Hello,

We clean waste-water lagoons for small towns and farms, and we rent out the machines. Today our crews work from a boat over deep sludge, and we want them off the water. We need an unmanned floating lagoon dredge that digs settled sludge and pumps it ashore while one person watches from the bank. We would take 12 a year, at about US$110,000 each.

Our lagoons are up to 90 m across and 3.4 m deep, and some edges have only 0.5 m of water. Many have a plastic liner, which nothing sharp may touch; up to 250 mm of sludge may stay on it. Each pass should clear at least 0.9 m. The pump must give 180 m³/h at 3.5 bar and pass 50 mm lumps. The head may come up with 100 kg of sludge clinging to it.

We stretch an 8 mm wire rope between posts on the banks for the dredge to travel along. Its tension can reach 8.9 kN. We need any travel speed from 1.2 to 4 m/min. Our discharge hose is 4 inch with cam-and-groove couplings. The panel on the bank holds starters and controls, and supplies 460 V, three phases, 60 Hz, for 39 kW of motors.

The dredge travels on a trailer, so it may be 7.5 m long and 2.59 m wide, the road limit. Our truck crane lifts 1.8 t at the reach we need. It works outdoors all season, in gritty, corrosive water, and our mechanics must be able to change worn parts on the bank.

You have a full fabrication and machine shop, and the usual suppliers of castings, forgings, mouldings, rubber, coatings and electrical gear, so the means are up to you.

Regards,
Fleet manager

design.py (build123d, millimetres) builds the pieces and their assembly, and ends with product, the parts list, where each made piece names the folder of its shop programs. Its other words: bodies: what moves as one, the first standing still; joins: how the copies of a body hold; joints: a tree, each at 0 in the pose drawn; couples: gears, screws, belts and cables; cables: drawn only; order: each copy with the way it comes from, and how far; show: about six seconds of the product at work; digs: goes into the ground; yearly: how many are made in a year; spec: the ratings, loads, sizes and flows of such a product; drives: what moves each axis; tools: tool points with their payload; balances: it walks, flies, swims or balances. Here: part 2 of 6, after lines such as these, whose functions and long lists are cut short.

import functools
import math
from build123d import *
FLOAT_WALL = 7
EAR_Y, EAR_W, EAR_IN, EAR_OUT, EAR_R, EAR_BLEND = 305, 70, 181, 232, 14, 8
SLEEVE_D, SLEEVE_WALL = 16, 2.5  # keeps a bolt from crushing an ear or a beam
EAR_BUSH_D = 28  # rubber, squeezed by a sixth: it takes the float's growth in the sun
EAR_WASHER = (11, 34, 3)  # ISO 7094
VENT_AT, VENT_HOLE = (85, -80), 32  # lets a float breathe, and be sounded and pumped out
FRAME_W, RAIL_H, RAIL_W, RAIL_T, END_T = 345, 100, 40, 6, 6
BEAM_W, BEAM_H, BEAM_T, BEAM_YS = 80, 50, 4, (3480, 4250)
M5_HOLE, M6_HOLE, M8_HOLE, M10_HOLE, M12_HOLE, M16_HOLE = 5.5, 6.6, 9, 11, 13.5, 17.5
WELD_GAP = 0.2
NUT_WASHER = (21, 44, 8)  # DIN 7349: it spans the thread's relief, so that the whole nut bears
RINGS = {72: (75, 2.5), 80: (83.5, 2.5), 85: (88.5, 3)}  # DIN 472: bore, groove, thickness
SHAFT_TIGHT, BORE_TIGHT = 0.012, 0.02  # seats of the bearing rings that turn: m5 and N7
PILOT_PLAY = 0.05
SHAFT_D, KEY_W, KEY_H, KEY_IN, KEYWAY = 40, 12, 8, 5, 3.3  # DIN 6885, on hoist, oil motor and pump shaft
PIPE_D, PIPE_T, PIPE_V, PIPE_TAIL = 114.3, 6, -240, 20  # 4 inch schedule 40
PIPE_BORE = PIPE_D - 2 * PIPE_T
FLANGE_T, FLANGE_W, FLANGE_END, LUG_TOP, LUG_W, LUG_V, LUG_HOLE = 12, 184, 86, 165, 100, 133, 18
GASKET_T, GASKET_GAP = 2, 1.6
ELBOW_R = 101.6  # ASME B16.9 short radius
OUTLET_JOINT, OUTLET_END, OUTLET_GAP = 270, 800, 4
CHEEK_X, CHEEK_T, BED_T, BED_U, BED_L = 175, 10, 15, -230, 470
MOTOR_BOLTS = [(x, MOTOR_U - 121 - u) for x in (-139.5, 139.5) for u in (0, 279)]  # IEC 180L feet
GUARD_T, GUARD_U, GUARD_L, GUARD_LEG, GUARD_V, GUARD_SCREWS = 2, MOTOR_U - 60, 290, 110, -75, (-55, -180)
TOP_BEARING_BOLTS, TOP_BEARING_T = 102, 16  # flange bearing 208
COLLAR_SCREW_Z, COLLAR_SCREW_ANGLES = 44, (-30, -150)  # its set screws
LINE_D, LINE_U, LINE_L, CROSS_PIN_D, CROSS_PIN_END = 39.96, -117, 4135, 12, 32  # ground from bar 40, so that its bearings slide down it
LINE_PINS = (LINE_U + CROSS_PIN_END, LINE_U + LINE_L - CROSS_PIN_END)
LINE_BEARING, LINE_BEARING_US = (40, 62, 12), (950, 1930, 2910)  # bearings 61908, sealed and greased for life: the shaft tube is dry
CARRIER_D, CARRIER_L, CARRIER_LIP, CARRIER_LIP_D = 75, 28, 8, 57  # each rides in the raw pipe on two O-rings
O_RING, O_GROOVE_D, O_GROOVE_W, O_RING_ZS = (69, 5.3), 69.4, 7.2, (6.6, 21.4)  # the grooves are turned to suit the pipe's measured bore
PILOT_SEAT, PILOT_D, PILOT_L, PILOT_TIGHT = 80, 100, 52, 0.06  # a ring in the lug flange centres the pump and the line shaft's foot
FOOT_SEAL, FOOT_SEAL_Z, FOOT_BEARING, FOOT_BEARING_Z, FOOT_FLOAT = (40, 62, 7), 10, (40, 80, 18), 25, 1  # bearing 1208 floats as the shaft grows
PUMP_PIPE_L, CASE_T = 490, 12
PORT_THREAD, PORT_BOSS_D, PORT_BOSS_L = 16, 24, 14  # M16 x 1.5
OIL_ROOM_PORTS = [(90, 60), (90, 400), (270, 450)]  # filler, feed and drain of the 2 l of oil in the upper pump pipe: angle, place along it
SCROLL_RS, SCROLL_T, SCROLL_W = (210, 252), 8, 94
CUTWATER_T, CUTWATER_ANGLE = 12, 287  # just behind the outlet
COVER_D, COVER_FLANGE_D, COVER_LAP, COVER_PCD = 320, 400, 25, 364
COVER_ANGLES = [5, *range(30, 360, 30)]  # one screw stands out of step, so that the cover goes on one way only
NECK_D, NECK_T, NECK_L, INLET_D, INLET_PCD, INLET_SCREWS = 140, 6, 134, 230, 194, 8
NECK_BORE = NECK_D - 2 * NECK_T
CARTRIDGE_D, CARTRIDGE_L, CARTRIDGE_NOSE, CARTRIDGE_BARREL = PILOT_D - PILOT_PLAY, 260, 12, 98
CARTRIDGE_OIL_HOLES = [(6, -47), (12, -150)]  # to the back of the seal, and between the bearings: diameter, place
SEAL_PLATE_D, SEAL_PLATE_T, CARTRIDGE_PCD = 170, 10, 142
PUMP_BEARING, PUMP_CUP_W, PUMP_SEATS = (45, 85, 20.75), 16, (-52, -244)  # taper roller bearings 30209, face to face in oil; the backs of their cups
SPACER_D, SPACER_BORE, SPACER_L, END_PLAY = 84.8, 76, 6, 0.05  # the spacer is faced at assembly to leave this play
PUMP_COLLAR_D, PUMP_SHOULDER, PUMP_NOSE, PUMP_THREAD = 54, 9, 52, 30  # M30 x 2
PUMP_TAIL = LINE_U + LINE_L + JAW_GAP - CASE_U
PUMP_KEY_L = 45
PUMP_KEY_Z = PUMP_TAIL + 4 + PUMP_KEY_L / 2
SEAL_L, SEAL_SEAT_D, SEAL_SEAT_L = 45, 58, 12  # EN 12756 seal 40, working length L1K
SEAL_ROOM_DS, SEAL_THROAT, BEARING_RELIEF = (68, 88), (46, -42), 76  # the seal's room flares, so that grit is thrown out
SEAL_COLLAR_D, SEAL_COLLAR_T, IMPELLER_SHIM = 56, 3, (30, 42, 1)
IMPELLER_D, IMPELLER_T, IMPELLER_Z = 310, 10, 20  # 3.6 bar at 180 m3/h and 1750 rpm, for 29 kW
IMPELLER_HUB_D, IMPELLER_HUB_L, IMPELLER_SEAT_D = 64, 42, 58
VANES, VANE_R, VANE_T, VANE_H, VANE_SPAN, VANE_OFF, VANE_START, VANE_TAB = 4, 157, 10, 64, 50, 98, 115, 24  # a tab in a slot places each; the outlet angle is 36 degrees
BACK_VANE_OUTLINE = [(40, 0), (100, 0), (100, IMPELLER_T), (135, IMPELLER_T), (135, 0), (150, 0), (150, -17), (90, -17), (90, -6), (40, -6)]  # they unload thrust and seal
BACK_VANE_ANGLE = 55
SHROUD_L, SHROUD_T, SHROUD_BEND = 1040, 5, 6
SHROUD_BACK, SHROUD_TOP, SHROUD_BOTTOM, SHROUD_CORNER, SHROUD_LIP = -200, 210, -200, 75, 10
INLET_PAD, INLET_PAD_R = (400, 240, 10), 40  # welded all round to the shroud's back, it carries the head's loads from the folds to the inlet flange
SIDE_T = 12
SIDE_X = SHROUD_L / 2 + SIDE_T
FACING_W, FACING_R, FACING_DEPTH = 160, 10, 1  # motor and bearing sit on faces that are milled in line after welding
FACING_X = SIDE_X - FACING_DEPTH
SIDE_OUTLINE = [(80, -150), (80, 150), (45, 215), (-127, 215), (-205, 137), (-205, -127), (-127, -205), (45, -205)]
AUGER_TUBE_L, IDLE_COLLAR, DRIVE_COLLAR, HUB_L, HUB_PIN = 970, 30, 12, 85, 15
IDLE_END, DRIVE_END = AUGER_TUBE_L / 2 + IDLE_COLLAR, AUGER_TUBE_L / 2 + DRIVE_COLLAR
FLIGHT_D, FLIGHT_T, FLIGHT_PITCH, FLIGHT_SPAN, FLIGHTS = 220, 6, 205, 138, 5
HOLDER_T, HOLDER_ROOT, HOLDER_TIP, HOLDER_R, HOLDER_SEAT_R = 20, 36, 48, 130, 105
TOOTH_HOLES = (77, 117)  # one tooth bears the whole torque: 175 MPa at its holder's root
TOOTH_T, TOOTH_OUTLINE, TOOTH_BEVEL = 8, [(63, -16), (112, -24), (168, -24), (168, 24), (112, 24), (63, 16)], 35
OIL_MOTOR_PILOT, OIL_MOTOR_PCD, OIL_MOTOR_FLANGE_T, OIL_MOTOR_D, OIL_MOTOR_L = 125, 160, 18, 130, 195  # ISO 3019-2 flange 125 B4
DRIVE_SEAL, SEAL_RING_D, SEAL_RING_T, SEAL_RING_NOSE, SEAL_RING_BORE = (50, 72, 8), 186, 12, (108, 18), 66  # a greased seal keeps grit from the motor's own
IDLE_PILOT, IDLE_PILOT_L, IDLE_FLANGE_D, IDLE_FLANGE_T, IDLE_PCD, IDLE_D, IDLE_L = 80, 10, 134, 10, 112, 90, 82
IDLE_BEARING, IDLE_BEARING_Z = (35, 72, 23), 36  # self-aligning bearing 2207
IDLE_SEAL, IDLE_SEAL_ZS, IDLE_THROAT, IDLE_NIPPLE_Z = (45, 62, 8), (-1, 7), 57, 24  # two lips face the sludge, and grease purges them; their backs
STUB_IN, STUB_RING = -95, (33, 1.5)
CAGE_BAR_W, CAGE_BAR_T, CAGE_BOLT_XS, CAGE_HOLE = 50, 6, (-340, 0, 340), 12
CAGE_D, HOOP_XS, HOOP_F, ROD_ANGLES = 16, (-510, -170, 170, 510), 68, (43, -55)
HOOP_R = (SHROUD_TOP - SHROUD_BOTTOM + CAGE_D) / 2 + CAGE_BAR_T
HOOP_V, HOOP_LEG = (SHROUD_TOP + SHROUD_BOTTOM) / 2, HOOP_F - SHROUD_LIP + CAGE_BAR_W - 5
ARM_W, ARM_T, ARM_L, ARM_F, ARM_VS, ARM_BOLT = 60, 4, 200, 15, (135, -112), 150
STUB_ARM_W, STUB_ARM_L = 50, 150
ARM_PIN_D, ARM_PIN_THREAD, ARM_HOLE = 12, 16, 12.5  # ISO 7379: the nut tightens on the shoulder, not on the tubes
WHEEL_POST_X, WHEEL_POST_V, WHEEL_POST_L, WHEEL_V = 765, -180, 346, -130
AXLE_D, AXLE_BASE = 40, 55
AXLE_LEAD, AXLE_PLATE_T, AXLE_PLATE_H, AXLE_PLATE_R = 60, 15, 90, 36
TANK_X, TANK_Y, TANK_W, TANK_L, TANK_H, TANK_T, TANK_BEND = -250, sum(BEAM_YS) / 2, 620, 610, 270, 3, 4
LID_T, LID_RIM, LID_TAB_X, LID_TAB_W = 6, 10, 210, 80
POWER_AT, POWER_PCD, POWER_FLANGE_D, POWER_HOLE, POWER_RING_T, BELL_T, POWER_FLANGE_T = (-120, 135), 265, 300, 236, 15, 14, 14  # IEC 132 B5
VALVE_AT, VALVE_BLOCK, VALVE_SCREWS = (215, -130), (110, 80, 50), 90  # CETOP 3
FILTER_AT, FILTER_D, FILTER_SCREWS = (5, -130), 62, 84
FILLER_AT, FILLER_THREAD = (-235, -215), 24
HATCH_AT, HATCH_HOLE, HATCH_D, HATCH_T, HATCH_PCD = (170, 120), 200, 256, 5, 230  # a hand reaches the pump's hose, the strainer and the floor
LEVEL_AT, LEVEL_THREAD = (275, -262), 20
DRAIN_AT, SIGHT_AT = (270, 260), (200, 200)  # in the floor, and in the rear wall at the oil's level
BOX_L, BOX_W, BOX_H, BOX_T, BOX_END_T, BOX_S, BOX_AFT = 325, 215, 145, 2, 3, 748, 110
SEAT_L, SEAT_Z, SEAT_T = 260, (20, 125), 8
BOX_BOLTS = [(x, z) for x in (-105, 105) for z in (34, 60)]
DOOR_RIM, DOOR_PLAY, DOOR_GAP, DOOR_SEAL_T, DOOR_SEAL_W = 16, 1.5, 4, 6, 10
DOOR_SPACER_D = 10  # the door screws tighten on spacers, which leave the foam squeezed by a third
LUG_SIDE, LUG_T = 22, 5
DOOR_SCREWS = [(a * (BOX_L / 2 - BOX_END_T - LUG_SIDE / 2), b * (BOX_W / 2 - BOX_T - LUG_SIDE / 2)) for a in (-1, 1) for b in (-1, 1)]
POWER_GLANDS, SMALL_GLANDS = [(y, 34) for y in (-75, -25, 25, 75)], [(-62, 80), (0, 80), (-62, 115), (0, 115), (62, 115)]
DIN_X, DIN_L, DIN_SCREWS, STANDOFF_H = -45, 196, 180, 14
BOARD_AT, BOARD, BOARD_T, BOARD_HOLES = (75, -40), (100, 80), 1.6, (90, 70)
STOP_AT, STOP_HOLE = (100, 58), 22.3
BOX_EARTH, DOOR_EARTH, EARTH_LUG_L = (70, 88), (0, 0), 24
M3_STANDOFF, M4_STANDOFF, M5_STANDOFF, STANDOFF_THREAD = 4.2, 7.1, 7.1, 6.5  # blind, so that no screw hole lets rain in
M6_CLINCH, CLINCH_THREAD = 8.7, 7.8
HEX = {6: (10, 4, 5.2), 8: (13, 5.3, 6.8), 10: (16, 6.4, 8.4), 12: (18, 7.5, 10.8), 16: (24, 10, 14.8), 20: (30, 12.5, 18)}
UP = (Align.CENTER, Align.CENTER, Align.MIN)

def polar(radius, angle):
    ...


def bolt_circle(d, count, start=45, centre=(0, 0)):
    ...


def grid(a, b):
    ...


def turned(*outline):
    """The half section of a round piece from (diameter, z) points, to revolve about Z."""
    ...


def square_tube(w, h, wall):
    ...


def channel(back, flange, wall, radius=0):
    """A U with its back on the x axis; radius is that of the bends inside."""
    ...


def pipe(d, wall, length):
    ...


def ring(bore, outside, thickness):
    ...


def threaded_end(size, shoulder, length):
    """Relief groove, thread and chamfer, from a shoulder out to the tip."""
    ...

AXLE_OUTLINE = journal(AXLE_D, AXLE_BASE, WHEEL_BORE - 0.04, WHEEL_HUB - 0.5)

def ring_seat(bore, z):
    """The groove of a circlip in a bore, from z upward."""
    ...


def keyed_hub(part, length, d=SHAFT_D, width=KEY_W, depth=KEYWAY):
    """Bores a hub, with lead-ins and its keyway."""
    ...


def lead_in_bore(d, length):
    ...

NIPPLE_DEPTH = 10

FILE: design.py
def make_motor_bed():
    with BuildPart() as bed:
        with BuildSketch():
            with Locations((0, BED_U - BED_L / 2)):
                RectangleRounded(2 * CHEEK_X, BED_L, 8)
                RectangleRounded(190, BED_L - 130, 40, mode=Mode.SUBTRACT)
            with Locations(*MOTOR_BOLTS):
                Circle(M12_HOLE / 2, mode=Mode.SUBTRACT)
        extrude(amount=BED_T)
    return bed.part


def make_coupling_guard():
    with BuildPart() as guard:
        with BuildSketch():
            for r, mode in ((CHEEK_X + GUARD_T, Mode.ADD), (CHEEK_X, Mode.SUBTRACT)):
                with BuildLine():
                    ThreePointArc((r, 0), (0, r), (-r, 0))
                    Polyline((-r, 0), (-r, -GUARD_LEG), (r, -GUARD_LEG), (r, 0))
                make_face(mode=mode)
        extrude(amount=GUARD_L)
        with Locations(*[Location((0, GUARD_V, u - GUARD_U), (0, 90, 0)) for u in GUARD_SCREWS]):
            Cylinder(M8_HOLE / 2 + 0.5, 3 * CHEEK_X, mode=Mode.SUBTRACT)
    return guard.part


OUTLET_STUB_L, OUTLET_PIPE_L = OUTLET_JOINT - OUTLET_GAP / 2 - ELBOW_R, OUTLET_END - OUTLET_JOINT - OUTLET_GAP / 2


def make_outlet_pipe():
    return pipe(PIPE_D, PIPE_T, OUTLET_PIPE_L)


# ================================================================ line shaft and pump


def make_line_shaft():
    with BuildPart() as shaft:
        Cylinder(LINE_D / 2, LINE_L, align=UP)
        with Locations(*[Location((0, 0, u - LINE_U), (90, 0, 0)) for u in LINE_PINS]):  # too long for the mill: cross pins in place of keys
            Cylinder(CROSS_PIN_D / 2, 2 * SHAFT_D, mode=Mode.SUBTRACT)
    return shaft.part


CARRIER_OUTLINE = [(CARRIER_D - 2, 0), (CARRIER_D, 1), (CARRIER_D, CARRIER_L - 1), (CARRIER_D - 2, CARRIER_L)]
CARRIER_SEAT = LINE_BEARING[1] - BORE_TIGHT
CARRIER_BORE = [(CARRIER_LIP_D, 0), (CARRIER_LIP_D, CARRIER_LIP), (CARRIER_SEAT, CARRIER_LIP), (CARRIER_SEAT, CARRIER_L - 1), (LINE_BEARING[1] + 2, CARRIER_L)]


def make_bearing_carrier():
    with BuildPart() as carrier:
        revolve(turned(*CARRIER_OUTLINE, *CARRIER_BORE[::-1]), axis=Axis.Z)
        with Locations(*[(0, 0, z - O_GROOVE_W / 2) for z in O_RING_ZS]):
            add(ring(O_GROOVE_D, CARRIER_D, O_GROOVE_W), mode=Mode.SUBTRACT)
    return carrier.part


FOOT_RING_Z = FOOT_BEARING_Z + FOOT_BEARING[2] + FOOT_FLOAT
PILOT_OUTLINE = [(PILOT_SEAT - 2, 0.5), (PILOT_SEAT + PILOT_TIGHT, 1.5), (PILOT_SEAT + PILOT_TIGHT, FLANGE_T), (PILOT_D - PILOT_PLAY, FLANGE_T),
                 (PILOT_D - PILOT_PLAY, PILOT_L - 22), (PILOT_D - 6, PILOT_L)]  # the long cone finds the pump before the coupling's jaws meet
PILOT_BORE = [(50, 0.5), (50, FOOT_SEAL_Z), (FOOT_SEAL[1], FOOT_SEAL_Z), (FOOT_SEAL[1], FOOT_SEAL_Z + FOOT_SEAL[2] + 1), (73, FOOT_BEARING_Z - FOOT_FLOAT),
              (FOOT_BEARING[1], FOOT_BEARING_Z - FOOT_FLOAT), (FOOT_BEARING[1], PILOT_L - 1), (FOOT_BEARING[1] + 2, PILOT_L)]


def make_pilot_ring():
    with BuildPart() as pilot:
        revolve(turned(*PILOT_OUTLINE, *PILOT_BORE[::-1]), axis=Axis.Z)
        revolve(ring_seat(FOOT_BEARING[1], FOOT_RING_Z), axis=Axis.Z, mode=Mode.SUBTRACT)
    return pilot.part


def make_pump_pipe():
    return pipe(PIPE_D, PIPE_T, PUMP_PIPE_L)


OIL_ROOM_BOSSES = [Plane((*polar(PIPE_BORE / 2, angle), z), x_dir=(0, 0, 1), z_dir=polar(1, angle)).location for angle, z in OIL_ROOM_PORTS]


def make_bearing_pipe():
    with BuildPart() as room:
        add(make_pump_pipe())
        with Locations(*OIL_ROOM_BOSSES):
            Cylinder((PORT_BOSS_D + WELD_GAP) / 2, 4 * PIPE_T, mode=Mode.SUBTRACT)
    return room.part


CARTRIDGE_SCREWS = bolt_circle(CARTRIDGE_PCD, 4)
COVER_HOLES = [polar(COVER_PCD / 2, angle) for angle in COVER_ANGLES]
CUTWATER_L = 2 * (SCROLL_RS[1] - SCROLL_RS[0]) + SCROLL_T


def volute(wall):
    """The casing's outline, so far outside its channel; the cutwater lies along +x."""
    small, large = (r + wall for r in SCROLL_RS)
    with BuildSketch(mode=Mode.PRIVATE) as outline:
        with BuildLine():
            ThreePointArc((small, 0), (0, small), (-small, 0))
            Line((-small, 0), (-small, -CUTWATER_T))
            ThreePointArc((-small, -CUTWATER_T), (large - small, -CUTWATER_T - large), (2 * large - small, -CUTWATER_T))
            Polyline((2 * large - small, -CUTWATER_T), (2 * large - small, 0), (small, 0))
        make_face()
    return outline.sketch


def casing_plate(*holes):
    """holes: (places, diameter)."""
    with BuildPart() as plate:
        with BuildSketch():
            add(volute(SCROLL_T), rotation=CUTWATER_ANGLE)
            for places, d in holes:
                with Locations(*places):
                    Circle(d / 2, mode=Mode.SUBTRACT)
        extrude(amount=CASE_T)
    return plate.part


def make_casing_back():
    return casing_plate(([(0, 0)], PILOT_D), ([(0, PIPE_V)], PIPE_BORE), (CARTRIDGE_SCREWS, 8))


def make_casing_ring():
    return casing_plate(([(0, 0)], COVER_D + 1), (COVER_HOLES, 10))


def make_casing_scroll():
    with BuildPart() as scroll:
        with BuildSketch():
            add(volute(SCROLL_T))
            add(volute(0), mode=Mode.SUBTRACT)
            Rectangle(2 * SCROLL_RS[1], CUTWATER_T, align=(Align.MIN, Align.MAX), mode=Mode.SUBTRACT)
        extrude(amount=SCROLL_W)
    return scroll.part


def make_cutwater():
    with BuildPart() as cutwater:
        Box(CUTWATER_L, SCROLL_W, CUTWATER_T, align=Align.MIN)
    return cutwater.part


def bolted_ring(bore, d, thickness, holes, hole):
    with BuildPart() as flange:
        with BuildSketch():
            Circle(d / 2)
            if bore:
                Circle(bore / 2, mode=Mode.SUBTRACT)
            with Locations(*holes):
                Circle(hole / 2, mode=Mode.SUBTRACT)
        extrude(amount=thickness)
    return flange.part


def make_cover_gasket():
    return bolted_ring(COVER_D + 1, COVER_FLANGE_D, GASKET_T, COVER_HOLES, M10_HOLE)


def make_cover_flange():
    return bolted_ring(COVER_D - 2 * COVER_LAP, COVER_FLANGE_D, FLANGE_T, COVER_HOLES, M10_HOLE)


def make_suction_cover():
    """The wear plate before the vanes; it lies in the casing ring's bore."""
    return ring(NECK_BORE, COVER_D, CASE_T)


def make_suction_neck():
    return pipe(NECK_D, NECK_T, NECK_L)


INLET_HOLES = bolt_circle(INLET_PCD, INLET_SCREWS)


def make_inlet_flange():
    return bolted_ring(NECK_BORE, INLET_D, FLANGE_T, INLET_HOLES, 12)


SEAL_FLOOR = PUMP_SHOULDER - SEAL_L
SEAL_FACE = SEAL_FLOOR + SEAL_SEAT_L
CARTRIDGE_OUTLINE = [(CARTRIDGE_BARREL - 3, -CARTRIDGE_L), (CARTRIDGE_BARREL, 3 - CARTRIDGE_L), (CARTRIDGE_BARREL, -CASE_T - 4), (CARTRIDGE_D, -CASE_T),  # only the casing's back centres it
                     (CARTRIDGE_D, CARTRIDGE_NOSE - 2), (CARTRIDGE_D - 4, CARTRIDGE_NOSE)]
BEARING_ROOM = [(PUMP_BEARING[1] + 2, -CARTRIDGE_L), (PUMP_BEARING[1], 1 - CARTRIDGE_L), (PUMP_BEARING[1], PUMP_SEATS[0]), (BEARING_RELIEF, PUMP_SEATS[0]), (BEARING_RELIEF, SEAL_THROAT[1]), SEAL_THROAT]
SEAL_BORE = [(SEAL_THROAT[0], SEAL_FLOOR), (SEAL_SEAT_D, SEAL_FLOOR), (SEAL_SEAT_D, SEAL_FACE - 2), (SEAL_SEAT_D + 1.5, SEAL_FACE), (SEAL_ROOM_DS[0], SEAL_FACE), (SEAL_ROOM_DS[1], CARTRIDGE_NOSE)]
SPACER_Z = PUMP_SEATS[1] - END_PLAY - SPACER_L
PUMP_RING_Z = SPACER_Z - RINGS[PUMP_BEARING[1]][1]
M8_COUNTERSINK = 18


def make_bearing_cartridge():
    with BuildPart() as cartridge:
        revolve(turned(*CARTRIDGE_OUTLINE, *SEAL_BORE[::-1], *BEARING_ROOM[::-1]), axis=Axis.Z)
        revolve(ring_seat(PUMP_BEARING[1], PUMP_RING_Z), axis=Axis.Z, mode=Mode.SUBTRACT)
        for d, z in CARTRIDGE_OIL_HOLES:
            with Locations(Location((0, 0, z), (90, 0, 0))):
                Cylinder(d / 2, 2 * CARTRIDGE_D, mode=Mode.SUBTRACT)
    return cartridge.part


def make_seal_plate():
    with BuildPart() as plate:
        add(ring(PILOT_D + WELD_GAP, SEAL_PLATE_D, SEAL_PLATE_T))
        with Locations(*[(x, y, SEAL_PLATE_T) for x, y in CARTRIDGE_SCREWS]):
            CounterSinkHole(M8_HOLE / 2, M8_COUNTERSINK / 2, SEAL_PLATE_T, 90)
    return plate.part


def make_cartridge_gasket():
    """Keeps the slurry from going round the seal into the oil."""
    return bolted_ring(PILOT_D + 1, SEAL_PLATE_D, GASKET_T, CARTRIDGE_SCREWS, M8_HOLE)


PUMP_JOURNAL = PUMP_BEARING[0] + SHAFT_TIGHT
PUMP_COLLAR = (PUMP_SEATS[1] + PUMP_BEARING[2], PUMP_SEATS[0] - PUMP_BEARING[2])
IMPELLER_FOOT = PUMP_SHOULDER + SEAL_COLLAR_T + IMPELLER_SHIM[2]
PUMP_SHAFT_TAIL = [(SHAFT_D - 3, PUMP_TAIL), (SHAFT_D + SHAFT_TIGHT, PUMP_TAIL + 3), (SHAFT_D + SHAFT_TIGHT, PUMP_SEATS[1] - 4), (PUMP_BEARING[0] - 2, PUMP_SEATS[1] - 4),
                   (PUMP_JOURNAL, PUMP_SEATS[1] - 2), (PUMP_JOURNAL, PUMP_COLLAR[0]), (PUMP_COLLAR_D, PUMP_COLLAR[0])]
PUMP_SHAFT_NOSE = [(PUMP_COLLAR_D, PUMP_COLLAR[1]), (PUMP_JOURNAL, PUMP_COLLAR[1]), (PUMP_JOURNAL, PUMP_SEATS[0]), (PUMP_BEARING[0] - 2, PUMP_SEATS[0] + 2), (SHAFT_D, PUMP_SEATS[0] + 2),
                   (SHAFT_D, PUMP_SHOULDER - 2), (SHAFT_D - 1.5, PUMP_SHOULDER), (PUMP_THREAD, PUMP_SHOULDER), (PUMP_THREAD, IMPELLER_FOOT),
                   *threaded_end(PUMP_THREAD, IMPELLER_FOOT, PUMP_NOSE - IMPELLER_FOOT)]


def make_pump_shaft():
    with BuildPart() as shaft:
        revolve(turned((0, PUMP_TAIL), *PUMP_SHAFT_TAIL, *PUMP_SHAFT_NOSE, (0, PUMP_NOSE)), axis=Axis.Z)
        with BuildSketch(Plane.YZ.offset(SHAFT_D / 2 - KEY_IN)):
            with Locations((0, PUMP_KEY_Z)):
                SlotOverall(PUMP_KEY_L, KEY_W, rotation=90)
        extrude(amount=KEY_H, mode=Mode.SUBTRACT)
    return shaft.part


def make_bearing_spacer():
    return ring(SPACER_BORE, SPACER_D, SPACER_L)


def make_seal_collar():
    return ring(PUMP_THREAD + 0.3, SEAL_COLLAR_D, SEAL_COLLAR_T)


IMPELLER_SEAT_L = IMPELLER_Z + IMPELLER_T - IMPELLER_FOOT
IMPELLER_HUB_SEAT = [(IMPELLER_SEAT_D - 2, 0), (IMPELLER_SEAT_D, 1), (IMPELLER_SEAT_D, IMPELLER_SEAT_L), (IMPELLER_HUB_D, IMPELLER_SEAT_L)]
IMPELLER_HUB_NOSE = [(IMPELLER_HUB_D, IMPELLER_HUB_L - 10), (IMPELLER_HUB_D - 20, IMPELLER_HUB_L)]
VANE_FRAMES = [Rot(0, 0, 360 * k / VANES) * Pos(VANE_OFF, 0) * Rot(0, 0, VANE_START) for k in range(VANES)]
BACK_VANE_FRAMES = [Rot(0, 0, BACK_VANE_ANGLE + 360 * k / VANES) * Pos(0, VANE_T / 2) * Rot(90, 0, 0) for k in range(VANES)]


def make_impeller_hub():
    """Running forward screws it tight. The welded impeller is balanced on a mandrel to G 6.3, by grinding the back vanes."""
    with BuildPart() as hub:
        revolve(turned((PUMP_THREAD, 0), *IMPELLER_HUB_SEAT, *IMPELLER_HUB_NOSE, (PUMP_THREAD, IMPELLER_HUB_L)), axis=Axis.Z)
    return hub.part


def vane_tab(play=0):
    with BuildSketch(mode=Mode.PRIVATE) as tab:
        Circle(VANE_R + VANE_T + play)
        Circle(VANE_R - play, mode=Mode.SUBTRACT)
        Polygon((0, 0), *[polar(2 * VANE_R, VANE_SPAN / 2 + side * (VANE_TAB / 2 + math.degrees(play / VANE_R))) for side in (-1, 1)], align=None, mode=Mode.INTERSECT)
    return tab.sketch


def make_impeller_disc():
    (tab_in, _), (tab_out, _) = BACK_VANE_OUTLINE[2:4]
    with BuildPart() as disc:
        with BuildSketch():
            Circle(IMPELLER_D / 2)
            Circle((IMPELLER_SEAT_D + WELD_GAP) / 2, mode=Mode.SUBTRACT)
            with Locations(*VANE_FRAMES):
                add(vane_tab(WELD_GAP), mode=Mode.SUBTRACT)
            with PolarLocations((tab_in + tab_out) / 2, VANES, BACK_VANE_ANGLE):
                Rectangle(tab_out - tab_in + 2 * WELD_GAP, VANE_T + 2 * WELD_GAP, mode=Mode.SUBTRACT)
        extrude(amount=IMPELLER_T)
    return disc.part


def make_impeller_vane():
    with BuildPart() as vane:
        revolve(turned((2 * VANE_R, 0), (2 * (VANE_R + VANE_T), 0), (2 * (VANE_R + VANE_T), VANE_H), (2 * VANE_R, VANE_H)), axis=Axis.Z, revolution_arc=VANE_SPAN)
        extrude(vane_tab(), amount=IMPELLER_T, dir=(0, 0, -1))
    return vane.part


def make_back_vane():
    with BuildPart() as vane:
        with BuildSketch():
            Polygon(*BACK_VANE_OUTLINE[::-1], align=None)
        extrude(amount=VANE_T)
    return vane.part


# ================================================================ auger head

CAGE_BAR_F = SHROUD_LIP - CAGE_BAR_W / 2


def make_shroud():
    def trough(inset):
        back, top, bottom, corner = SHROUD_BACK + inset, SHROUD_TOP - inset, SHROUD_BOTTOM + inset, SHROUD_CORNER - inset * (1 - math.tan(math.pi / 8))
        return [(bottom, SHROUD_LIP), (bottom, back + corner), (bottom + corner, back), (top - corner, back), (top, back + corner), (top, SHROUD_LIP)]

    with BuildPart() as shroud:
        with BuildSketch(Plane.YZ):
            for inset, mode in ((0, Mode.ADD), (SHROUD_T, Mode.SUBTRACT)):
                with BuildLine():
                    FilletPolyline(*trough(inset), radius=SHROUD_BEND + SHROUD_T - inset)
                    Line(trough(inset)[-1], trough(inset)[0])
                make_face(mode=mode)
        extrude(amount=SHROUD_L / 2, both=True)
        with BuildSketch(Plane.XY.offset(SHROUD_BACK)):
            Circle(NECK_BORE / 2)
            with Locations(*INLET_HOLES):
                Circle(M12_HOLE / 2)
        extrude(amount=SHROUD_T, mode=Mode.SUBTRACT)
        with Locations(*[Location((x, 0, CAGE_BAR_F), (90, 0, 0)) for x in CAGE_BOLT_XS]):
            Cylinder(CAGE_HOLE / 2, 3 * SHROUD_TOP, mode=Mode.SUBTRACT)
    return shroud.part


def make_inlet_pad():
    with BuildPart() as pad:
        with BuildSketch():
            with Locations((0, (SHROUD_TOP + SHROUD_BOTTOM) / 2)):
                RectangleRounded(*INLET_PAD[:2], INLET_PAD_R)
            Circle(NECK_BORE / 2, mode=Mode.SUBTRACT)
            with Locations(*INLET_HOLES):
                Circle(M12_HOLE / 2, mode=Mode.SUBTRACT)
        extrude(amount=INLET_PAD[2])
    return pad.part


def socket_drains(hand):
    """Inside the arm sockets; they also hold a side on the boring table"""
    return [(hand * ARM_F, v) for v in ARM_VS]


def head_side(hand, pilot, pcd, hole):
    """Its outer face is up; hand is 1 where x then runs forward."""
    with BuildPart() as side:
        with BuildSketch() as outline:
            Polygon(*[(hand * f, v) for f, v in SIDE_OUTLINE][::hand], align=None)
            fillet(outline.vertices(), 12)
            Circle(pilot / 2, mode=Mode.SUBTRACT)
            with Locations(*bolt_circle(pcd, 4)):
                Circle(hole / 2, mode=Mode.SUBTRACT)
            with Locations(*socket_drains(hand)):
                Circle(M8_HOLE / 2, mode=Mode.SUBTRACT)
        extrude(amount=SIDE_T)
        with BuildSketch(Plane.XY.offset(SIDE_T)):
            RectangleRounded(FACING_W, FACING_W, FACING_R)
        extrude(amount=-FACING_DEPTH, mode=Mode.SUBTRACT)
    return side.part


def make_drive_side():
    return head_side(-1, OIL_MOTOR_PILOT, OIL_MOTOR_PCD, M12_HOLE)


def make_idle_side():
    return head_side(1, IDLE_PILOT, IDLE_PCD, 10)


def grease_way(d, z, bore):
    """What a nipple's hole takes out of a ring of that diameter and bore, on its +x side."""
    with BuildPart(mode=Mode.PRIVATE) as way_in:
        with Locations(Location((d / 2, 0, z), (0, -90, 0))):
            Cylinder(6 / 2, NIPPLE_DEPTH, align=UP)
            Cylinder(5 / 2, (d - bore) / 2 + 1, align=UP)
    return way_in.part


SEAL_RING_SPIGOT, SEAL_RING_L = 1.8, SEAL_RING_NOSE[1]
SEAL_RING_BACK = [(OIL_MOTOR_PILOT - 1, -SEAL_RING_SPIGOT), (OIL_MOTOR_PILOT - PILOT_PLAY, 0.5 - SEAL_RING_SPIGOT), (OIL_MOTOR_PILOT - PILOT_PLAY, 0), (SEAL_RING_D, 0)]
SEAL_RING_FRONT = [(SEAL_RING_D, SEAL_RING_T - 1), (SEAL_RING_D - 2, SEAL_RING_T), (SEAL_RING_NOSE[0], SEAL_RING_T), (SEAL_RING_NOSE[0] - 6, SEAL_RING_L)]
DRIVE_SEAL_Z = SEAL_RING_L - DRIVE_SEAL[2]
SEAL_RING_SEAT = [(SEAL_RING_BORE, -SEAL_RING_SPIGOT), (SEAL_RING_BORE, DRIVE_SEAL_Z), (DRIVE_SEAL[1], DRIVE_SEAL_Z), (DRIVE_SEAL[1], SEAL_RING_L - 1), (DRIVE_SEAL[1] + 1, SEAL_RING_L)]


def make_seal_ring():
    """It lies inside the drive side, in the motor's pilot hole, and takes the motor's screws."""
    with BuildPart() as holder:
        revolve(turned(*SEAL_RING_BACK, *SEAL_RING_FRONT, *SEAL_RING_SEAT[::-1]), axis=Axis.Z)
        with Locations(*[(x, y, SEAL_RING_T) for x, y in bolt_circle(OIL_MOTOR_PCD, 4)]):
            Hole(12 / 2)
        add(grease_way(SEAL_RING_D, SEAL_RING_T / 2, SEAL_RING_BORE), mode=Mode.SUBTRACT)
    return holder.part


def make_auger_tube():
    return pipe(PIPE_D, PIPE_T, AUGER_TUBE_L)


def hub_outline(collar):
    return [(PIPE_D - 2, 0), (PIPE_D, 1), (PIPE_D, collar), (PIPE_BORE - 0.4, collar), (PIPE_BORE - 0.4, HUB_L - 2), (PIPE_BORE - 4.4, HUB_L)]


def auger_hub(collar):
    """The two hubs are bored in line when the auger is welded."""
    with BuildPart() as hub:
        revolve(turned(*hub_outline(collar), *lead_in_bore(SHAFT_D, HUB_L)[::-1]), axis=Axis.Z)
    return hub.part


def make_drive_hub():
    return keyed_hub(auger_hub(DRIVE_COLLAR), HUB_L)


def make_idle_hub():
    with BuildPart() as hub:
        add(auger_hub(IDLE_COLLAR))
        with Locations(Location((0, 0, HUB_PIN), (90, 0, 0))):
            Cylinder(CROSS_PIN_D / 2, 2 * PIPE_D, mode=Mode.SUBTRACT)
    return hub.part


def flight_sheet(hand, inner, outer, span):
    """A screw surface about Z, as thick as a flight, that lies evenly about +x; hand is 1 for right, -1 for left."""
    rise = FLIGHT_PITCH * span / 360
    rims = [Pos(0, 0, -rise / 2) * Rot(0, 0, -hand * span / 2) * Edge.make_helix(FLIGHT_PITCH, rise, r, lefthand=hand < 0) for r in (inner, outer)]
    with BuildPart() as sheet:
        thicken(Face.make_surface_from_curves(*rims), amount=FLIGHT_T / 2, both=True)
    return sheet.part


def flight(hand):
    with BuildPart() as segment:
        add(flight_sheet(hand, PIPE_D / 2 - 8, FLIGHT_D / 2 + 8, FLIGHT_SPAN + 16))
        with BuildSketch():
            Circle(FLIGHT_D / 2)
            Circle(PIPE_D / 2 + 0.1, mode=Mode.SUBTRACT)
            Polygon((0, 0), polar(FLIGHT_D, -FLIGHT_SPAN / 2), (FLIGHT_D, 0), polar(FLIGHT_D, FLIGHT_SPAN / 2), align=None, mode=Mode.INTERSECT)
        extrude(amount=FLIGHT_PITCH / 2, both=True, mode=Mode.INTERSECT)
    return segment.part


def make_right_flight():
    return flight(1)


def make_left_flight():
    return flight(-1)


def make_tooth_holder():
    with BuildPart() as holder:
        with BuildSketch():
            Polygon((PIPE_D / 2 - 3, -HOLDER_ROOT / 2), (HOLDER_R, -HOLDER_TIP / 2), (HOLDER_R, HOLDER_TIP / 2), (PIPE_D / 2 - 3, HOLDER_ROOT / 2), align=None)
            with Locations((PIPE_D / 2 + WELD_GAP - HOLDER_SEAT_R, 0)):
                Circle(HOLDER_SEAT_R, mode=Mode.SUBTRACT)
            with Locations(*[(r, 0) for r in TOOTH_HOLES]):
                Circle(10 / 2, mode=Mode.SUBTRACT)
        extrude(amount=HOLDER_T)
    return holder.part


TOOTH_LAND = 1


def make_tooth():
    tip = TOOTH_OUTLINE[2][0]
    with BuildPart() as tooth:
        with BuildSketch():
            Polygon(*TOOTH_OUTLINE, align=None)
            with Locations(*[(r, 0) for r in TOOTH_HOLES]):
                Circle(M10_HOLE / 2, mode=Mode.SUBTRACT)
        extrude(amount=TOOTH_T)
        chamfer_run = (TOOTH_T - TOOTH_LAND) / math.tan(math.radians(TOOTH_BEVEL))
        with BuildSketch(Plane.XZ):  # chisel edge
            Polygon((tip, TOOTH_LAND), (tip, TOOTH_T), (tip - chamfer_run, TOOTH_T), align=None)
        extrude(amount=HOLDER_TIP, both=True, mode=Mode.SUBTRACT)
    return tooth.part


IDLE_OUTLINE = [(IDLE_PILOT - 2, -IDLE_PILOT_L), (IDLE_PILOT - PILOT_PLAY, 1 - IDLE_PILOT_L), (IDLE_PILOT - PILOT_PLAY, 0), (IDLE_FLANGE_D, 0), (IDLE_FLANGE_D, IDLE_FLANGE_T - 1),
                (IDLE_FLANGE_D - 2, IDLE_FLANGE_T), (IDLE_D, IDLE_FLANGE_T), (IDLE_D, IDLE_L - 3), (IDLE_D - 6, IDLE_L)]
IDLE_SEAL_SEAT = [(IDLE_SEAL[1] + 1, -IDLE_PILOT_L), (IDLE_SEAL[1], 1 - IDLE_PILOT_L), (IDLE_SEAL[1], IDLE_SEAL_ZS[1]), (IDLE_THROAT, IDLE_SEAL_ZS[1])]
IDLE_BORE = [(IDLE_THROAT, IDLE_BEARING_Z), (IDLE_BEARING[1], IDLE_BEARING_Z), (IDLE_BEARING[1], IDLE_L - 1), (IDLE_BEARING[1] + 2, IDLE_L)]
IDLE_RING_Z = IDLE_BEARING_Z + IDLE_BEARING[2]


def make_idle_housing():
    with BuildPart() as housing:
        revolve(turned(*IDLE_OUTLINE, *IDLE_BORE[::-1], *IDLE_SEAL_SEAT[::-1]), axis=Axis.Z)
        revolve(ring_seat(IDLE_BEARING[1], IDLE_RING_Z), axis=Axis.Z, mode=Mode.SUBTRACT)
        with Locations(*[(x, y, IDLE_FLANGE_T) for x, y in bolt_circle(IDLE_PCD, 4)]):
            Hole(M10_HOLE / 2, IDLE_FLANGE_T)
        add(grease_way(IDLE_D, IDLE_NIPPLE_Z, IDLE_THROAT), mode=Mode.SUBTRACT)
    return housing.part


STUB_END, STUB_PIN, STUB_TRACK = IDLE_RING_Z + 7, IDLE_END - FACING_X - HUB_PIN, IDLE_END - FACING_X + 0.5
STUB_OUTLINE = [(SHAFT_D - 3, STUB_IN), (SHAFT_D - 0.03, STUB_IN + 4), (SHAFT_D - 0.03, STUB_TRACK),
                (IDLE_SEAL[0] - 3.5, STUB_TRACK), (IDLE_SEAL[0], STUB_TRACK + 6.5), (IDLE_SEAL[0], IDLE_BEARING_Z),  # the seals' hard, ground track, with a lead-in of 15 degrees
                (IDLE_BEARING[0] + SHAFT_TIGHT, IDLE_BEARING_Z), (IDLE_BEARING[0] + SHAFT_TIGHT, STUB_END - 1), (IDLE_BEARING[0] - 2, STUB_END)]
STUB_GROOVE = (IDLE_RING_Z, IDLE_RING_Z + STUB_RING[1] + 0.1)


def make_stub_shaft():
    with BuildPart() as stub:
        revolve(turned((0, STUB_IN), *STUB_OUTLINE, (0, STUB_END)), axis=Axis.Z)
        revolve(turned((STUB_RING[0], STUB_GROOVE[0]), (SHAFT_D, STUB_GROOVE[0]), (SHAFT_D, STUB_GROOVE[1]), (STUB_RING[0], STUB_GROOVE[1])), axis=Axis.Z, mode=Mode.SUBTRACT)
        with Locations(Location((0, 0, STUB_PIN), (90, 0, 0))):
            Cylinder(CROSS_PIN_D / 2, 2 * SHAFT_D, mode=Mode.SUBTRACT)
    return stub.part


def make_cage_bar():
    with BuildPart() as bar:
        Box(SHROUD_L - 1, CAGE_BAR_W, CAGE_BAR_T, align=UP)
        with Locations(*[(x, 0, CAGE_BAR_T) for x in CAGE_BOLT_XS]):
            Hole(M10_HOLE / 2)
    return bar.part


def make_cage_hoop():
    with BuildPart() as hoop:
        with BuildLine() as path:
            Line((-HOOP_LEG, -HOOP_R), (0, -HOOP_R))
            ThreePointArc((0, -HOOP_R), (HOOP_R, 0), (0, HOOP_R))
            Line((0, HOOP_R), (-HOOP_LEG, HOOP_R))
        with BuildSketch(Plane((-HOOP_LEG, -HOOP_R, 0), z_dir=(1, 0, 0))):
            Circle(CAGE_D / 2)
        sweep(path=path.line)
    return hoop.part


def make_cage_rod():
    with BuildPart() as rod:
        Cylinder(CAGE_D / 2, SHROUD_L, align=UP)
    return rod.part


STUB_ARM_BOLT = WHEEL_POST_X - ARM_W / 2 - SIDE_X - ARM_BOLT


def wheel_arm(w, length, bolt):
    with BuildPart() as arm:
        extrude(square_tube(w, w, ARM_T), amount=length)
        with Locations(Location((0, 0, bolt), (0, 90, 0))):
            Cylinder(ARM_HOLE / 2, 2 * w, mode=Mode.SUBTRACT)
    return arm.part


def make_arm_socket():
    return wheel_arm(ARM_W, ARM_L, ARM_BOLT)


def make_wheel_arm():
    return wheel_arm(STUB_ARM_W, STUB_ARM_L, STUB_ARM_BOLT)


def make_wheel_post():
    with BuildPart() as post:
        extrude(square_tube(ARM_W, ARM_W, ARM_T), amount=WHEEL_POST_L)
    return post.part


def make_axle_plate():
    back = -AXLE_LEAD - ARM_W / 2 + 2 * ARM_T
    with BuildPart() as plate:
        with BuildSketch() as outline:
            Polygon((back, -AXLE_PLATE_H / 2), (AXLE_PLATE_R, -AXLE_PLATE_R), (AXLE_PLATE_R, AXLE_PLATE_R), (back, AXLE_PLATE_H / 2), align=None)
            fillet(outline.vertices().group_by(Axis.X)[-1], AXLE_PLATE_R - 6)
            Circle((AXLE_D + WELD_GAP) / 2, mode=Mode.SUBTRACT)
        extrude(amount=AXLE_PLATE_T)
    return plate.part


def make_wheel_axle():
    with BuildPart() as axle:
        revolve(turned((0, 0), *AXLE_OUTLINE, (0, AXLE_OUTLINE[-1][1])), axis=Axis.Z)
    return axle.part


# ================================================================ oil tank and junction box


TANK_PORTS = [Plane((*DRAIN_AT, TANK_T), z_dir=(0, 0, -1)).location, Plane((SIGHT_AT[0], TANK_L / 2 - TANK_T, SIGHT_AT[1]), z_dir=(0, 1, 0)).location]


def make_tank_shell():
    with BuildPart() as shell:
        extrude(Plane.YZ * channel(TANK_L, TANK_H, TANK_T, TANK_BEND), amount=TANK_W / 2, both=True)
        with Locations(*TANK_PORTS):
            Cylinder((PORT_BOSS_D + WELD_GAP) / 2, TANK_T, align=UP, mode=Mode.SUBTRACT)
    return shell.part


def end_wall(width, height, wall, radius):
    """The outline that closes the end of a bent channel."""
    with BuildSketch(mode=Mode.PRIVATE) as outline:
        with Locations((0, wall)):
            Rectangle(width - 2 * wall, height - wall, align=(Align.CENTER, Align.MIN))
        fillet(outline.vertices().group_by(Axis.Y)[0], radius)
    return outline.sketch


def make_tank_end():
    with BuildPart() as end:
        extrude(end_wall(TANK_L, TANK_H, TANK_T, TANK_BEND), amount=TANK_T)
    return end.part


LID_BOLTS = grid(2 * LID_TAB_X, BEAM_YS[1] - BEAM_YS[0])
VALVE_HOLES = [(VALVE_AT[0] + side * VALVE_SCREWS / 2, VALVE_AT[1]) for side in (-1, 1)]
FILTER_HOLES = [(FILTER_AT[0], FILTER_AT[1] + side * FILTER_SCREWS / 2) for side in (-1, 1)]
HATCH_HOLES = bolt_circle(HATCH_PCD, 6, 30)


def make_tank_lid():
    with BuildPart() as lid:
        with BuildSketch() as outline:
            Rectangle(TANK_W + 2 * LID_RIM, TANK_L + 2 * LID_RIM)
            with Locations((-LID_TAB_X, 0), (LID_TAB_X, 0)):
                Rectangle(LID_TAB_W, BEAM_YS[1] - BEAM_YS[0] + BEAM_W - 20)
            fillet(outline.vertices(), 10)
            for places, d in (([POWER_AT], POWER_HOLE), ([VALVE_AT], 36), ([FILTER_AT], FILTER_D - 8), ([FILLER_AT], FILLER_THREAD), (VALVE_HOLES + FILTER_HOLES, 6), (LID_BOLTS, M10_HOLE),
                              ([LEVEL_AT], LEVEL_THREAD), ([HATCH_AT], HATCH_HOLE), ([(HATCH_AT[0] + x, HATCH_AT[1] + y) for x, y in HATCH_HOLES], 8)):
                with Locations(*places):
                    Circle(d / 2, mode=Mode.SUBTRACT)
        extrude(amount=LID_T)
    return lid.part


def make_hatch_cover():
    return bolted_ring(0, HATCH_D, HATCH_T, HATCH_HOLES, M8_HOLE)


def make_hatch_gasket():
    return bolted_ring(HATCH_HOLE, HATCH_D, GASKET_T, HATCH_HOLES, M8_HOLE)


def make_motor_ring():
    with BuildPart() as ring:
        add(pipe(POWER_FLANGE_D, (POWER_FLANGE_D - POWER_HOLE) / 2, POWER_RING_T))
        with Locations(*[(x, y, POWER_RING_T) for x, y in bolt_circle(POWER_PCD, 4)]):
            Hole(12 / 2)
    return ring.part

def make_box_seat():
    with BuildPart() as seat:
        with BuildSketch():
            with Locations((0, sum(SEAT_Z) / 2)):
                RectangleRounded(SEAT_L, SEAT_Z[1] - SEAT_Z[0], 8)
            with Locations(*BOX_BOLTS):
                Circle(M6_HOLE / 2, mode=Mode.SUBTRACT)
        extrude(amount=SEAT_T)
    return seat.part


BOARD_POSTS = [(BOARD_AT[0] + x, BOARD_AT[1] + y) for x, y in grid(*BOARD_HOLES)]
DIN_POSTS = [(DIN_X, side * DIN_SCREWS / 2) for side in (-1, 1)]
BOX_BACK_HOLES = ((BOARD_POSTS, M3_STANDOFF), (DIN_POSTS, M4_STANDOFF), ([BOX_EARTH], M5_STANDOFF), ([STOP_AT], STOP_HOLE))


def make_box_shell():
    with BuildPart() as shell:
        extrude(Plane.YZ * channel(BOX_W, BOX_H, BOX_T, BOX_T), amount=BOX_L / 2, both=True)
        for places, d in BOX_BACK_HOLES:
            with Locations(*places):
                Cylinder(d / 2, BOX_T, align=UP, mode=Mode.SUBTRACT)
        with Locations(*[Location((x, -BOX_W / 2, z), (90, 0, 0)) for x, z in BOX_BOLTS]):
            Cylinder(M6_CLINCH / 2, 3 * BOX_T, mode=Mode.SUBTRACT)
    return shell.part


def make_box_end():
    with BuildPart() as end:
        extrude(end_wall(BOX_W, BOX_H, BOX_T, BOX_T), amount=BOX_END_T)
    return end.part


def make_gland_plate():
    with BuildPart() as end:
        add(make_box_end())
        for places, thread in ((POWER_GLANDS, 32), (SMALL_GLANDS, 20)):
            with Locations(*places):
                Cylinder(thread / 2 + 0.2, BOX_END_T, align=UP, mode=Mode.SUBTRACT)
    return end.part


def make_door_lug():
    with BuildPart() as lug:
        Box(LUG_SIDE, LUG_SIDE, LUG_T, align=UP)
        Cylinder(5 / 2, LUG_T, align=UP, mode=Mode.SUBTRACT)
    return lug.part


DOOR_L, DOOR_W = (size + 2 * (DOOR_PLAY + BOX_T) for size in (BOX_L, BOX_W))


def make_box_door():
    with BuildPart() as door:
        extrude(Plane.YZ * channel(DOOR_W, DOOR_RIM, BOX_T, BOX_T), amount=DOOR_L / 2 - 2 * BOX_T, both=True)
        extrude(Plane.XZ * channel(DOOR_L, DOOR_RIM, BOX_T, BOX_T), amount=DOOR_W / 2 - 2 * BOX_T, both=True)
        with Locations(*DOOR_SCREWS):
            Cylinder(5.5 / 2, BOX_T, align=UP, mode=Mode.SUBTRACT)
        with Locations(DOOR_EARTH):
            Cylinder(M5_STANDOFF / 2, BOX_T, align=UP, mode=Mode.SUBTRACT)
    return door.part


def make_door_seal():
    with BuildPart() as seal:
        with BuildSketch():
            Rectangle(BOX_L + 1, BOX_W + 1)
            Rectangle(BOX_L - 2 * DOOR_SEAL_W, BOX_W - 2 * DOOR_SEAL_W, mode=Mode.SUBTRACT)
            with Locations(*DOOR_SCREWS):
                Rectangle(LUG_SIDE, LUG_SIDE)
                Circle(DOOR_SPACER_D / 2, mode=Mode.SUBTRACT)
        extrude(amount=DOOR_SEAL_T)
    return seal.part


def make_relay_board():
    with BuildPart() as board:
        Box(*BOARD, BOARD_T, align=UP)
        with Locations(*grid(*BOARD_HOLES)):
            Cylinder(3.2 / 2, BOARD_T, align=UP, mode=Mode.SUBTRACT)
    return board.part


# ================================================================ bought: fasteners, bearings and seals


def shank(d, length):
    return turned((0, -length), (d - 1.2, -length), (d, 0.6 - length), (d, 0), (0, 0))


def hexagon(flats, height, z=0):
    """A hexagon with its top corners taken off."""
    with BuildPart(mode=Mode.PRIVATE) as head:
        with BuildSketch(Plane.XY.offset(z)):
            RegularPolygon(flats / 2, 6, major_radius=False)
        extrude(amount=height)
        revolve(turned((0, z), (1.2 * flats, z), (1.2 * flats, z + height - 0.12 * flats), (0.96 * flats, z + height), (0, z + height)), axis=Axis.Z, mode=Mode.INTERSECT)
    return head.part


def make_hex_bolt(d, length):
    with BuildPart() as bolt:
        add(hexagon(*HEX[d][:2]))
        revolve(shank(d, length), axis=Axis.Z)
    return bolt.part


def make_cap_screw(d, length):
    head = {5: 8.5, 6: 10, 8: 13, 10: 16, 12: 18}[d]
    with BuildPart() as screw:
        Cylinder(head / 2, d, align=UP)
        chamfer(screw.edges().group_by(Axis.Z)[-1], d / 10)
        revolve(shank(d, length), axis=Axis.Z)
        with BuildSketch(Plane.XY.offset(d)):
            RegularPolygon(0.4 * d, 6, major_radius=False)
        extrude(amount=-0.55 * d, mode=Mode.SUBTRACT)
    return screw.part


def make_shoulder_screw():
    with BuildPart() as screw:
        revolve(turned((0, -ARM_W - ARM_PIN_THREAD), (9, -ARM_W - ARM_PIN_THREAD), (10, 0.5 - ARM_W - ARM_PIN_THREAD), (10, -ARM_W), (ARM_PIN_D, -ARM_W), (ARM_PIN_D, 0), (18, 0), (18, 8), (16, 9), (0, 9)), axis=Axis.Z)
        with BuildSketch(Plane.XY.offset(9)):
            RegularPolygon(3, 6, major_radius=False)
        extrude(amount=-5, mode=Mode.SUBTRACT)
    return screw.part


def make_countersunk_screw(d, length):
    with BuildPart() as screw:
        revolve(turned((0, -length), (0.8 * d, -length), (d, 0.1 * d - length), (d, -0.62 * d), (2.24 * d, 0), (0, 0)), axis=Axis.Z)
        with BuildSketch():
            RegularPolygon(0.31 * d, 6, major_radius=False)
        extrude(amount=-0.44 * d, mode=Mode.SUBTRACT)
    return screw.part


def make_pan_screw(d, length):
    head, height = {3: (5.6, 2.4), 4: (8, 3.1), 5: (9.5, 3.7)}[d]
    with BuildPart() as screw:
        Cylinder(head / 2, height, align=UP)
        fillet(screw.edges().group_by(Axis.Z)[-1], height / 2)
        revolve(shank(d, length), axis=Axis.Z)
    return screw.part


def make_set_screw(d, length):
    with BuildPart() as screw:
        revolve(shank(d, length), axis=Axis.Z)
        with BuildSketch():
            RegularPolygon(d / 4, 6, major_radius=False)
        extrude(amount=-d / 2, mode=Mode.SUBTRACT)
    return screw.part


def make_lock_nut(d):
    flats, _, height = HEX[d]
    with BuildPart() as nut:
        add(hexagon(flats, height))
        revolve(turned((d, height), (0.94 * flats, height), (0.8 * flats, height + 0.3 * d), (d, height + 0.3 * d)), axis=Axis.Z)
        Cylinder(d / 2, height, align=UP, mode=Mode.SUBTRACT)
    return nut.part


def make_standoff(d, outside):
    floor = STANDOFF_H - STANDOFF_THREAD
    with BuildPart() as standoff:
        revolve(turned((0, 0), (outside, 0), (outside, STANDOFF_H), (d, STANDOFF_H), (d, floor), (0, floor)), axis=Axis.Z)
        with BuildSketch():  # the head, which the press sinks flush
            RegularPolygon(outside / 2 + 0.4, 6, major_radius=False)
        extrude(amount=-0.6)
    return standoff.part


def make_clinch_nut():
    with BuildPart() as nut:
        revolve(turned((6, -0.9), (M6_CLINCH, -0.9), (M6_CLINCH, 0), (11, 0), (11, 4), (8, 5), (8, 11), (0, 11), (0, CLINCH_THREAD), (6, CLINCH_THREAD)), axis=Axis.Z)
    return nut.part


def make_door_spacer():
    return ring(5.3, DOOR_SPACER_D, DOOR_GAP)


def make_nut_washer():
    return ring(*NUT_WASHER)


def make_ear_washer():
    return ring(*EAR_WASHER)


def make_impeller_shim():
    return ring(*IMPELLER_SHIM)


def make_float_vent():
    """A boss for welding in, with its screw cap, which breathes through a membrane."""
    with BuildPart() as vent:
        revolve(turned((22, -FLOAT_WALL), (VENT_HOLE, -FLOAT_WALL), (VENT_HOLE, 0), (48, 0), (48, 5), (32, 5), (32, 9), (40, 9), (40, 22), (36, 24), (0, 24), (0, 20), (22, 20)), axis=Axis.Z)
    return vent.part


def make_ear_bush():
    return ring(SLEEVE_D, EAR_BUSH_D, EAR_OUT - FRAME_W / 2)


def make_spring_pin(length):
    with BuildPart() as pin:
        Cylinder(CROSS_PIN_D / 2, length)
        chamfer(pin.edges().filter_by(GeomType.CIRCLE), 1)
        Cylinder(CROSS_PIN_D / 2 - 2.5, length, mode=Mode.SUBTRACT)
        Box(CROSS_PIN_D, 1, length, align=(Align.MIN, Align.CENTER, Align.CENTER), mode=Mode.SUBTRACT)
    return pin.part


def make_pump_key():
    with BuildPart() as key:
        with BuildSketch():
            SlotOverall(PUMP_KEY_L, KEY_W)
        extrude(amount=KEY_H)
    return key.part


def circlip(inside, outside, thickness):
    with BuildPart() as clip:
        add(ring(inside, outside, thickness))
        Box(outside, 0.2 * inside, thickness, align=(Align.MIN, Align.CENTER, Align.MIN), mode=Mode.SUBTRACT)
    return clip.part


def make_bore_circlip(bore):
    return circlip(0.88 * bore, *RINGS[bore])


def make_shaft_circlip():
    return circlip(STUB_RING[0], STUB_RING[0] + 8, STUB_RING[1])


def race_split(bore, outside):
    return bore + 0.32 * (outside - bore)


def make_inner_ring(bore, outside, width):
    return ring(bore, race_split(bore, outside), width)


def make_outer_ring(bore, outside, width):
    """With its balls and seals, which lie a little deep."""
    inside, rim = race_split(bore, outside) + 0.1, outside - 0.28 * (outside - bore)
    with BuildPart() as race:
        revolve(turned((inside, 0.6), (rim, 0.6), (rim, 0), (outside, 0), (outside, width), (rim, width), (rim, width - 0.6), (inside, width - 0.6)), axis=Axis.Z)
    return race.part


def raceway(z):
    """The diameter of a pump bearing's raceway, z from the back of its cup."""
    return 69 + 2 * z * math.tan(math.radians(15))


def make_taper_cup():
    with BuildPart() as cup:
        revolve(turned((raceway(0), 0), (PUMP_BEARING[1], 0), (PUMP_BEARING[1], PUMP_CUP_W), (raceway(PUMP_CUP_W), PUMP_CUP_W)), axis=Axis.Z)
    return cup.part


def make_taper_cone():
    """With its rollers and cage."""
    bore, _, width = PUMP_BEARING
    with BuildPart() as cone:
        revolve(turned((bore, width - 19), (55, width - 19), (55, 3), (raceway(3) - 0.1, 3), (raceway(PUMP_CUP_W) - 0.1, PUMP_CUP_W), (64, 18), (64, width), (bore, width)), axis=Axis.Z)
    return cone.part


RUBBER_TIGHT = 0.35  # DIN 3760: a thin rubber jacket on a steel case, this much larger than its bore; the case is left out


def make_shaft_seal(d, bore, width):
    """Its closed back is at z = 0; lip and spring face +z."""
    outside, lip = bore + RUBBER_TIGHT, width - 2.5
    with BuildPart() as seal:
        revolve(turned((d + 3, 0), (outside, 0), (outside, width), (outside - 5, width), (outside - 5, 2), (d + 5, 2), (d + 5, width), (d + 3, width), (d - 0.5, lip + 0.5), (d - 0.5, lip - 0.5), (d + 3, 2)), axis=Axis.Z)
    return seal.part


def make_o_ring():
    with BuildPart() as o_ring:
        Torus(sum(O_RING) / 2, O_RING[1] / 2)
    return o_ring.part


def make_sealing_cap():
    with BuildPart() as cap:
        Cylinder((IDLE_BEARING[1] + RUBBER_TIGHT) / 2, 9, align=UP)
        Cylinder(IDLE_BEARING[1] / 2 - 3, 6, align=UP, mode=Mode.SUBTRACT)
    return cap.part


def make_seal_seat():
    return ring(SHAFT_D + 1.5, SEAL_SEAT_D, SEAL_SEAT_L)


def make_seal_head():
    length = SEAL_L - SEAL_SEAT_L
    with BuildPart() as head:
        revolve(turned((SHAFT_D + 1.5, 0), (50, 0), (50, 3), (56, 3), (56, 12), (52, 13), (52, length - 7), (56, length - 6), (56, length), (SHAFT_D, length), (SHAFT_D, 12), (SHAFT_D + 1.5, 12)), axis=Axis.Z)
    return head.part


def make_top_bearing_housing():
    with BuildPart() as housing:
        with BuildSketch():
            RectangleRounded(130, 130, 14)
            with Locations(*grid(TOP_BEARING_BOLTS, TOP_BEARING_BOLTS)):
                Circle(7, mode=Mode.SUBTRACT)
        extrude(amount=TOP_BEARING_T)
        revolve(turned((0, TOP_BEARING_T), (99, TOP_BEARING_T), (92, 36), (0, 36)), axis=Axis.Z)
        with Locations(Location((0, -52, 27), (90, 0, 0))):  # grease nipple
            Cylinder(3.5, 14)
        Cylinder(26, 36, align=UP, mode=Mode.SUBTRACT)
    return housing.part


TOP_RING_D = 51.8


def make_top_bearing_ring():
    with BuildPart() as inner:
        revolve(turned((SHAFT_D, 2), (TOP_RING_D, 2), (TOP_RING_D, 51.2), (SHAFT_D, 51.2)), axis=Axis.Z)
        with Locations(*[Plane((0, 0, COLLAR_SCREW_Z), z_dir=polar(1, angle)) for angle in COLLAR_SCREW_ANGLES]):
            Cylinder(8 / 2, SHAFT_D, align=UP, mode=Mode.SUBTRACT)
    return inner.part


def make_grease_nipple():
    with BuildPart() as nipple:
        add(hexagon(7, 3))
        revolve(turned((0, -5.5), (6, -5.5), (6, 3), (4.5, 3), (4.5, 6), (6.5, 7.5), (4, 10), (0, 10)), axis=Axis.Z)
    return nipple.part
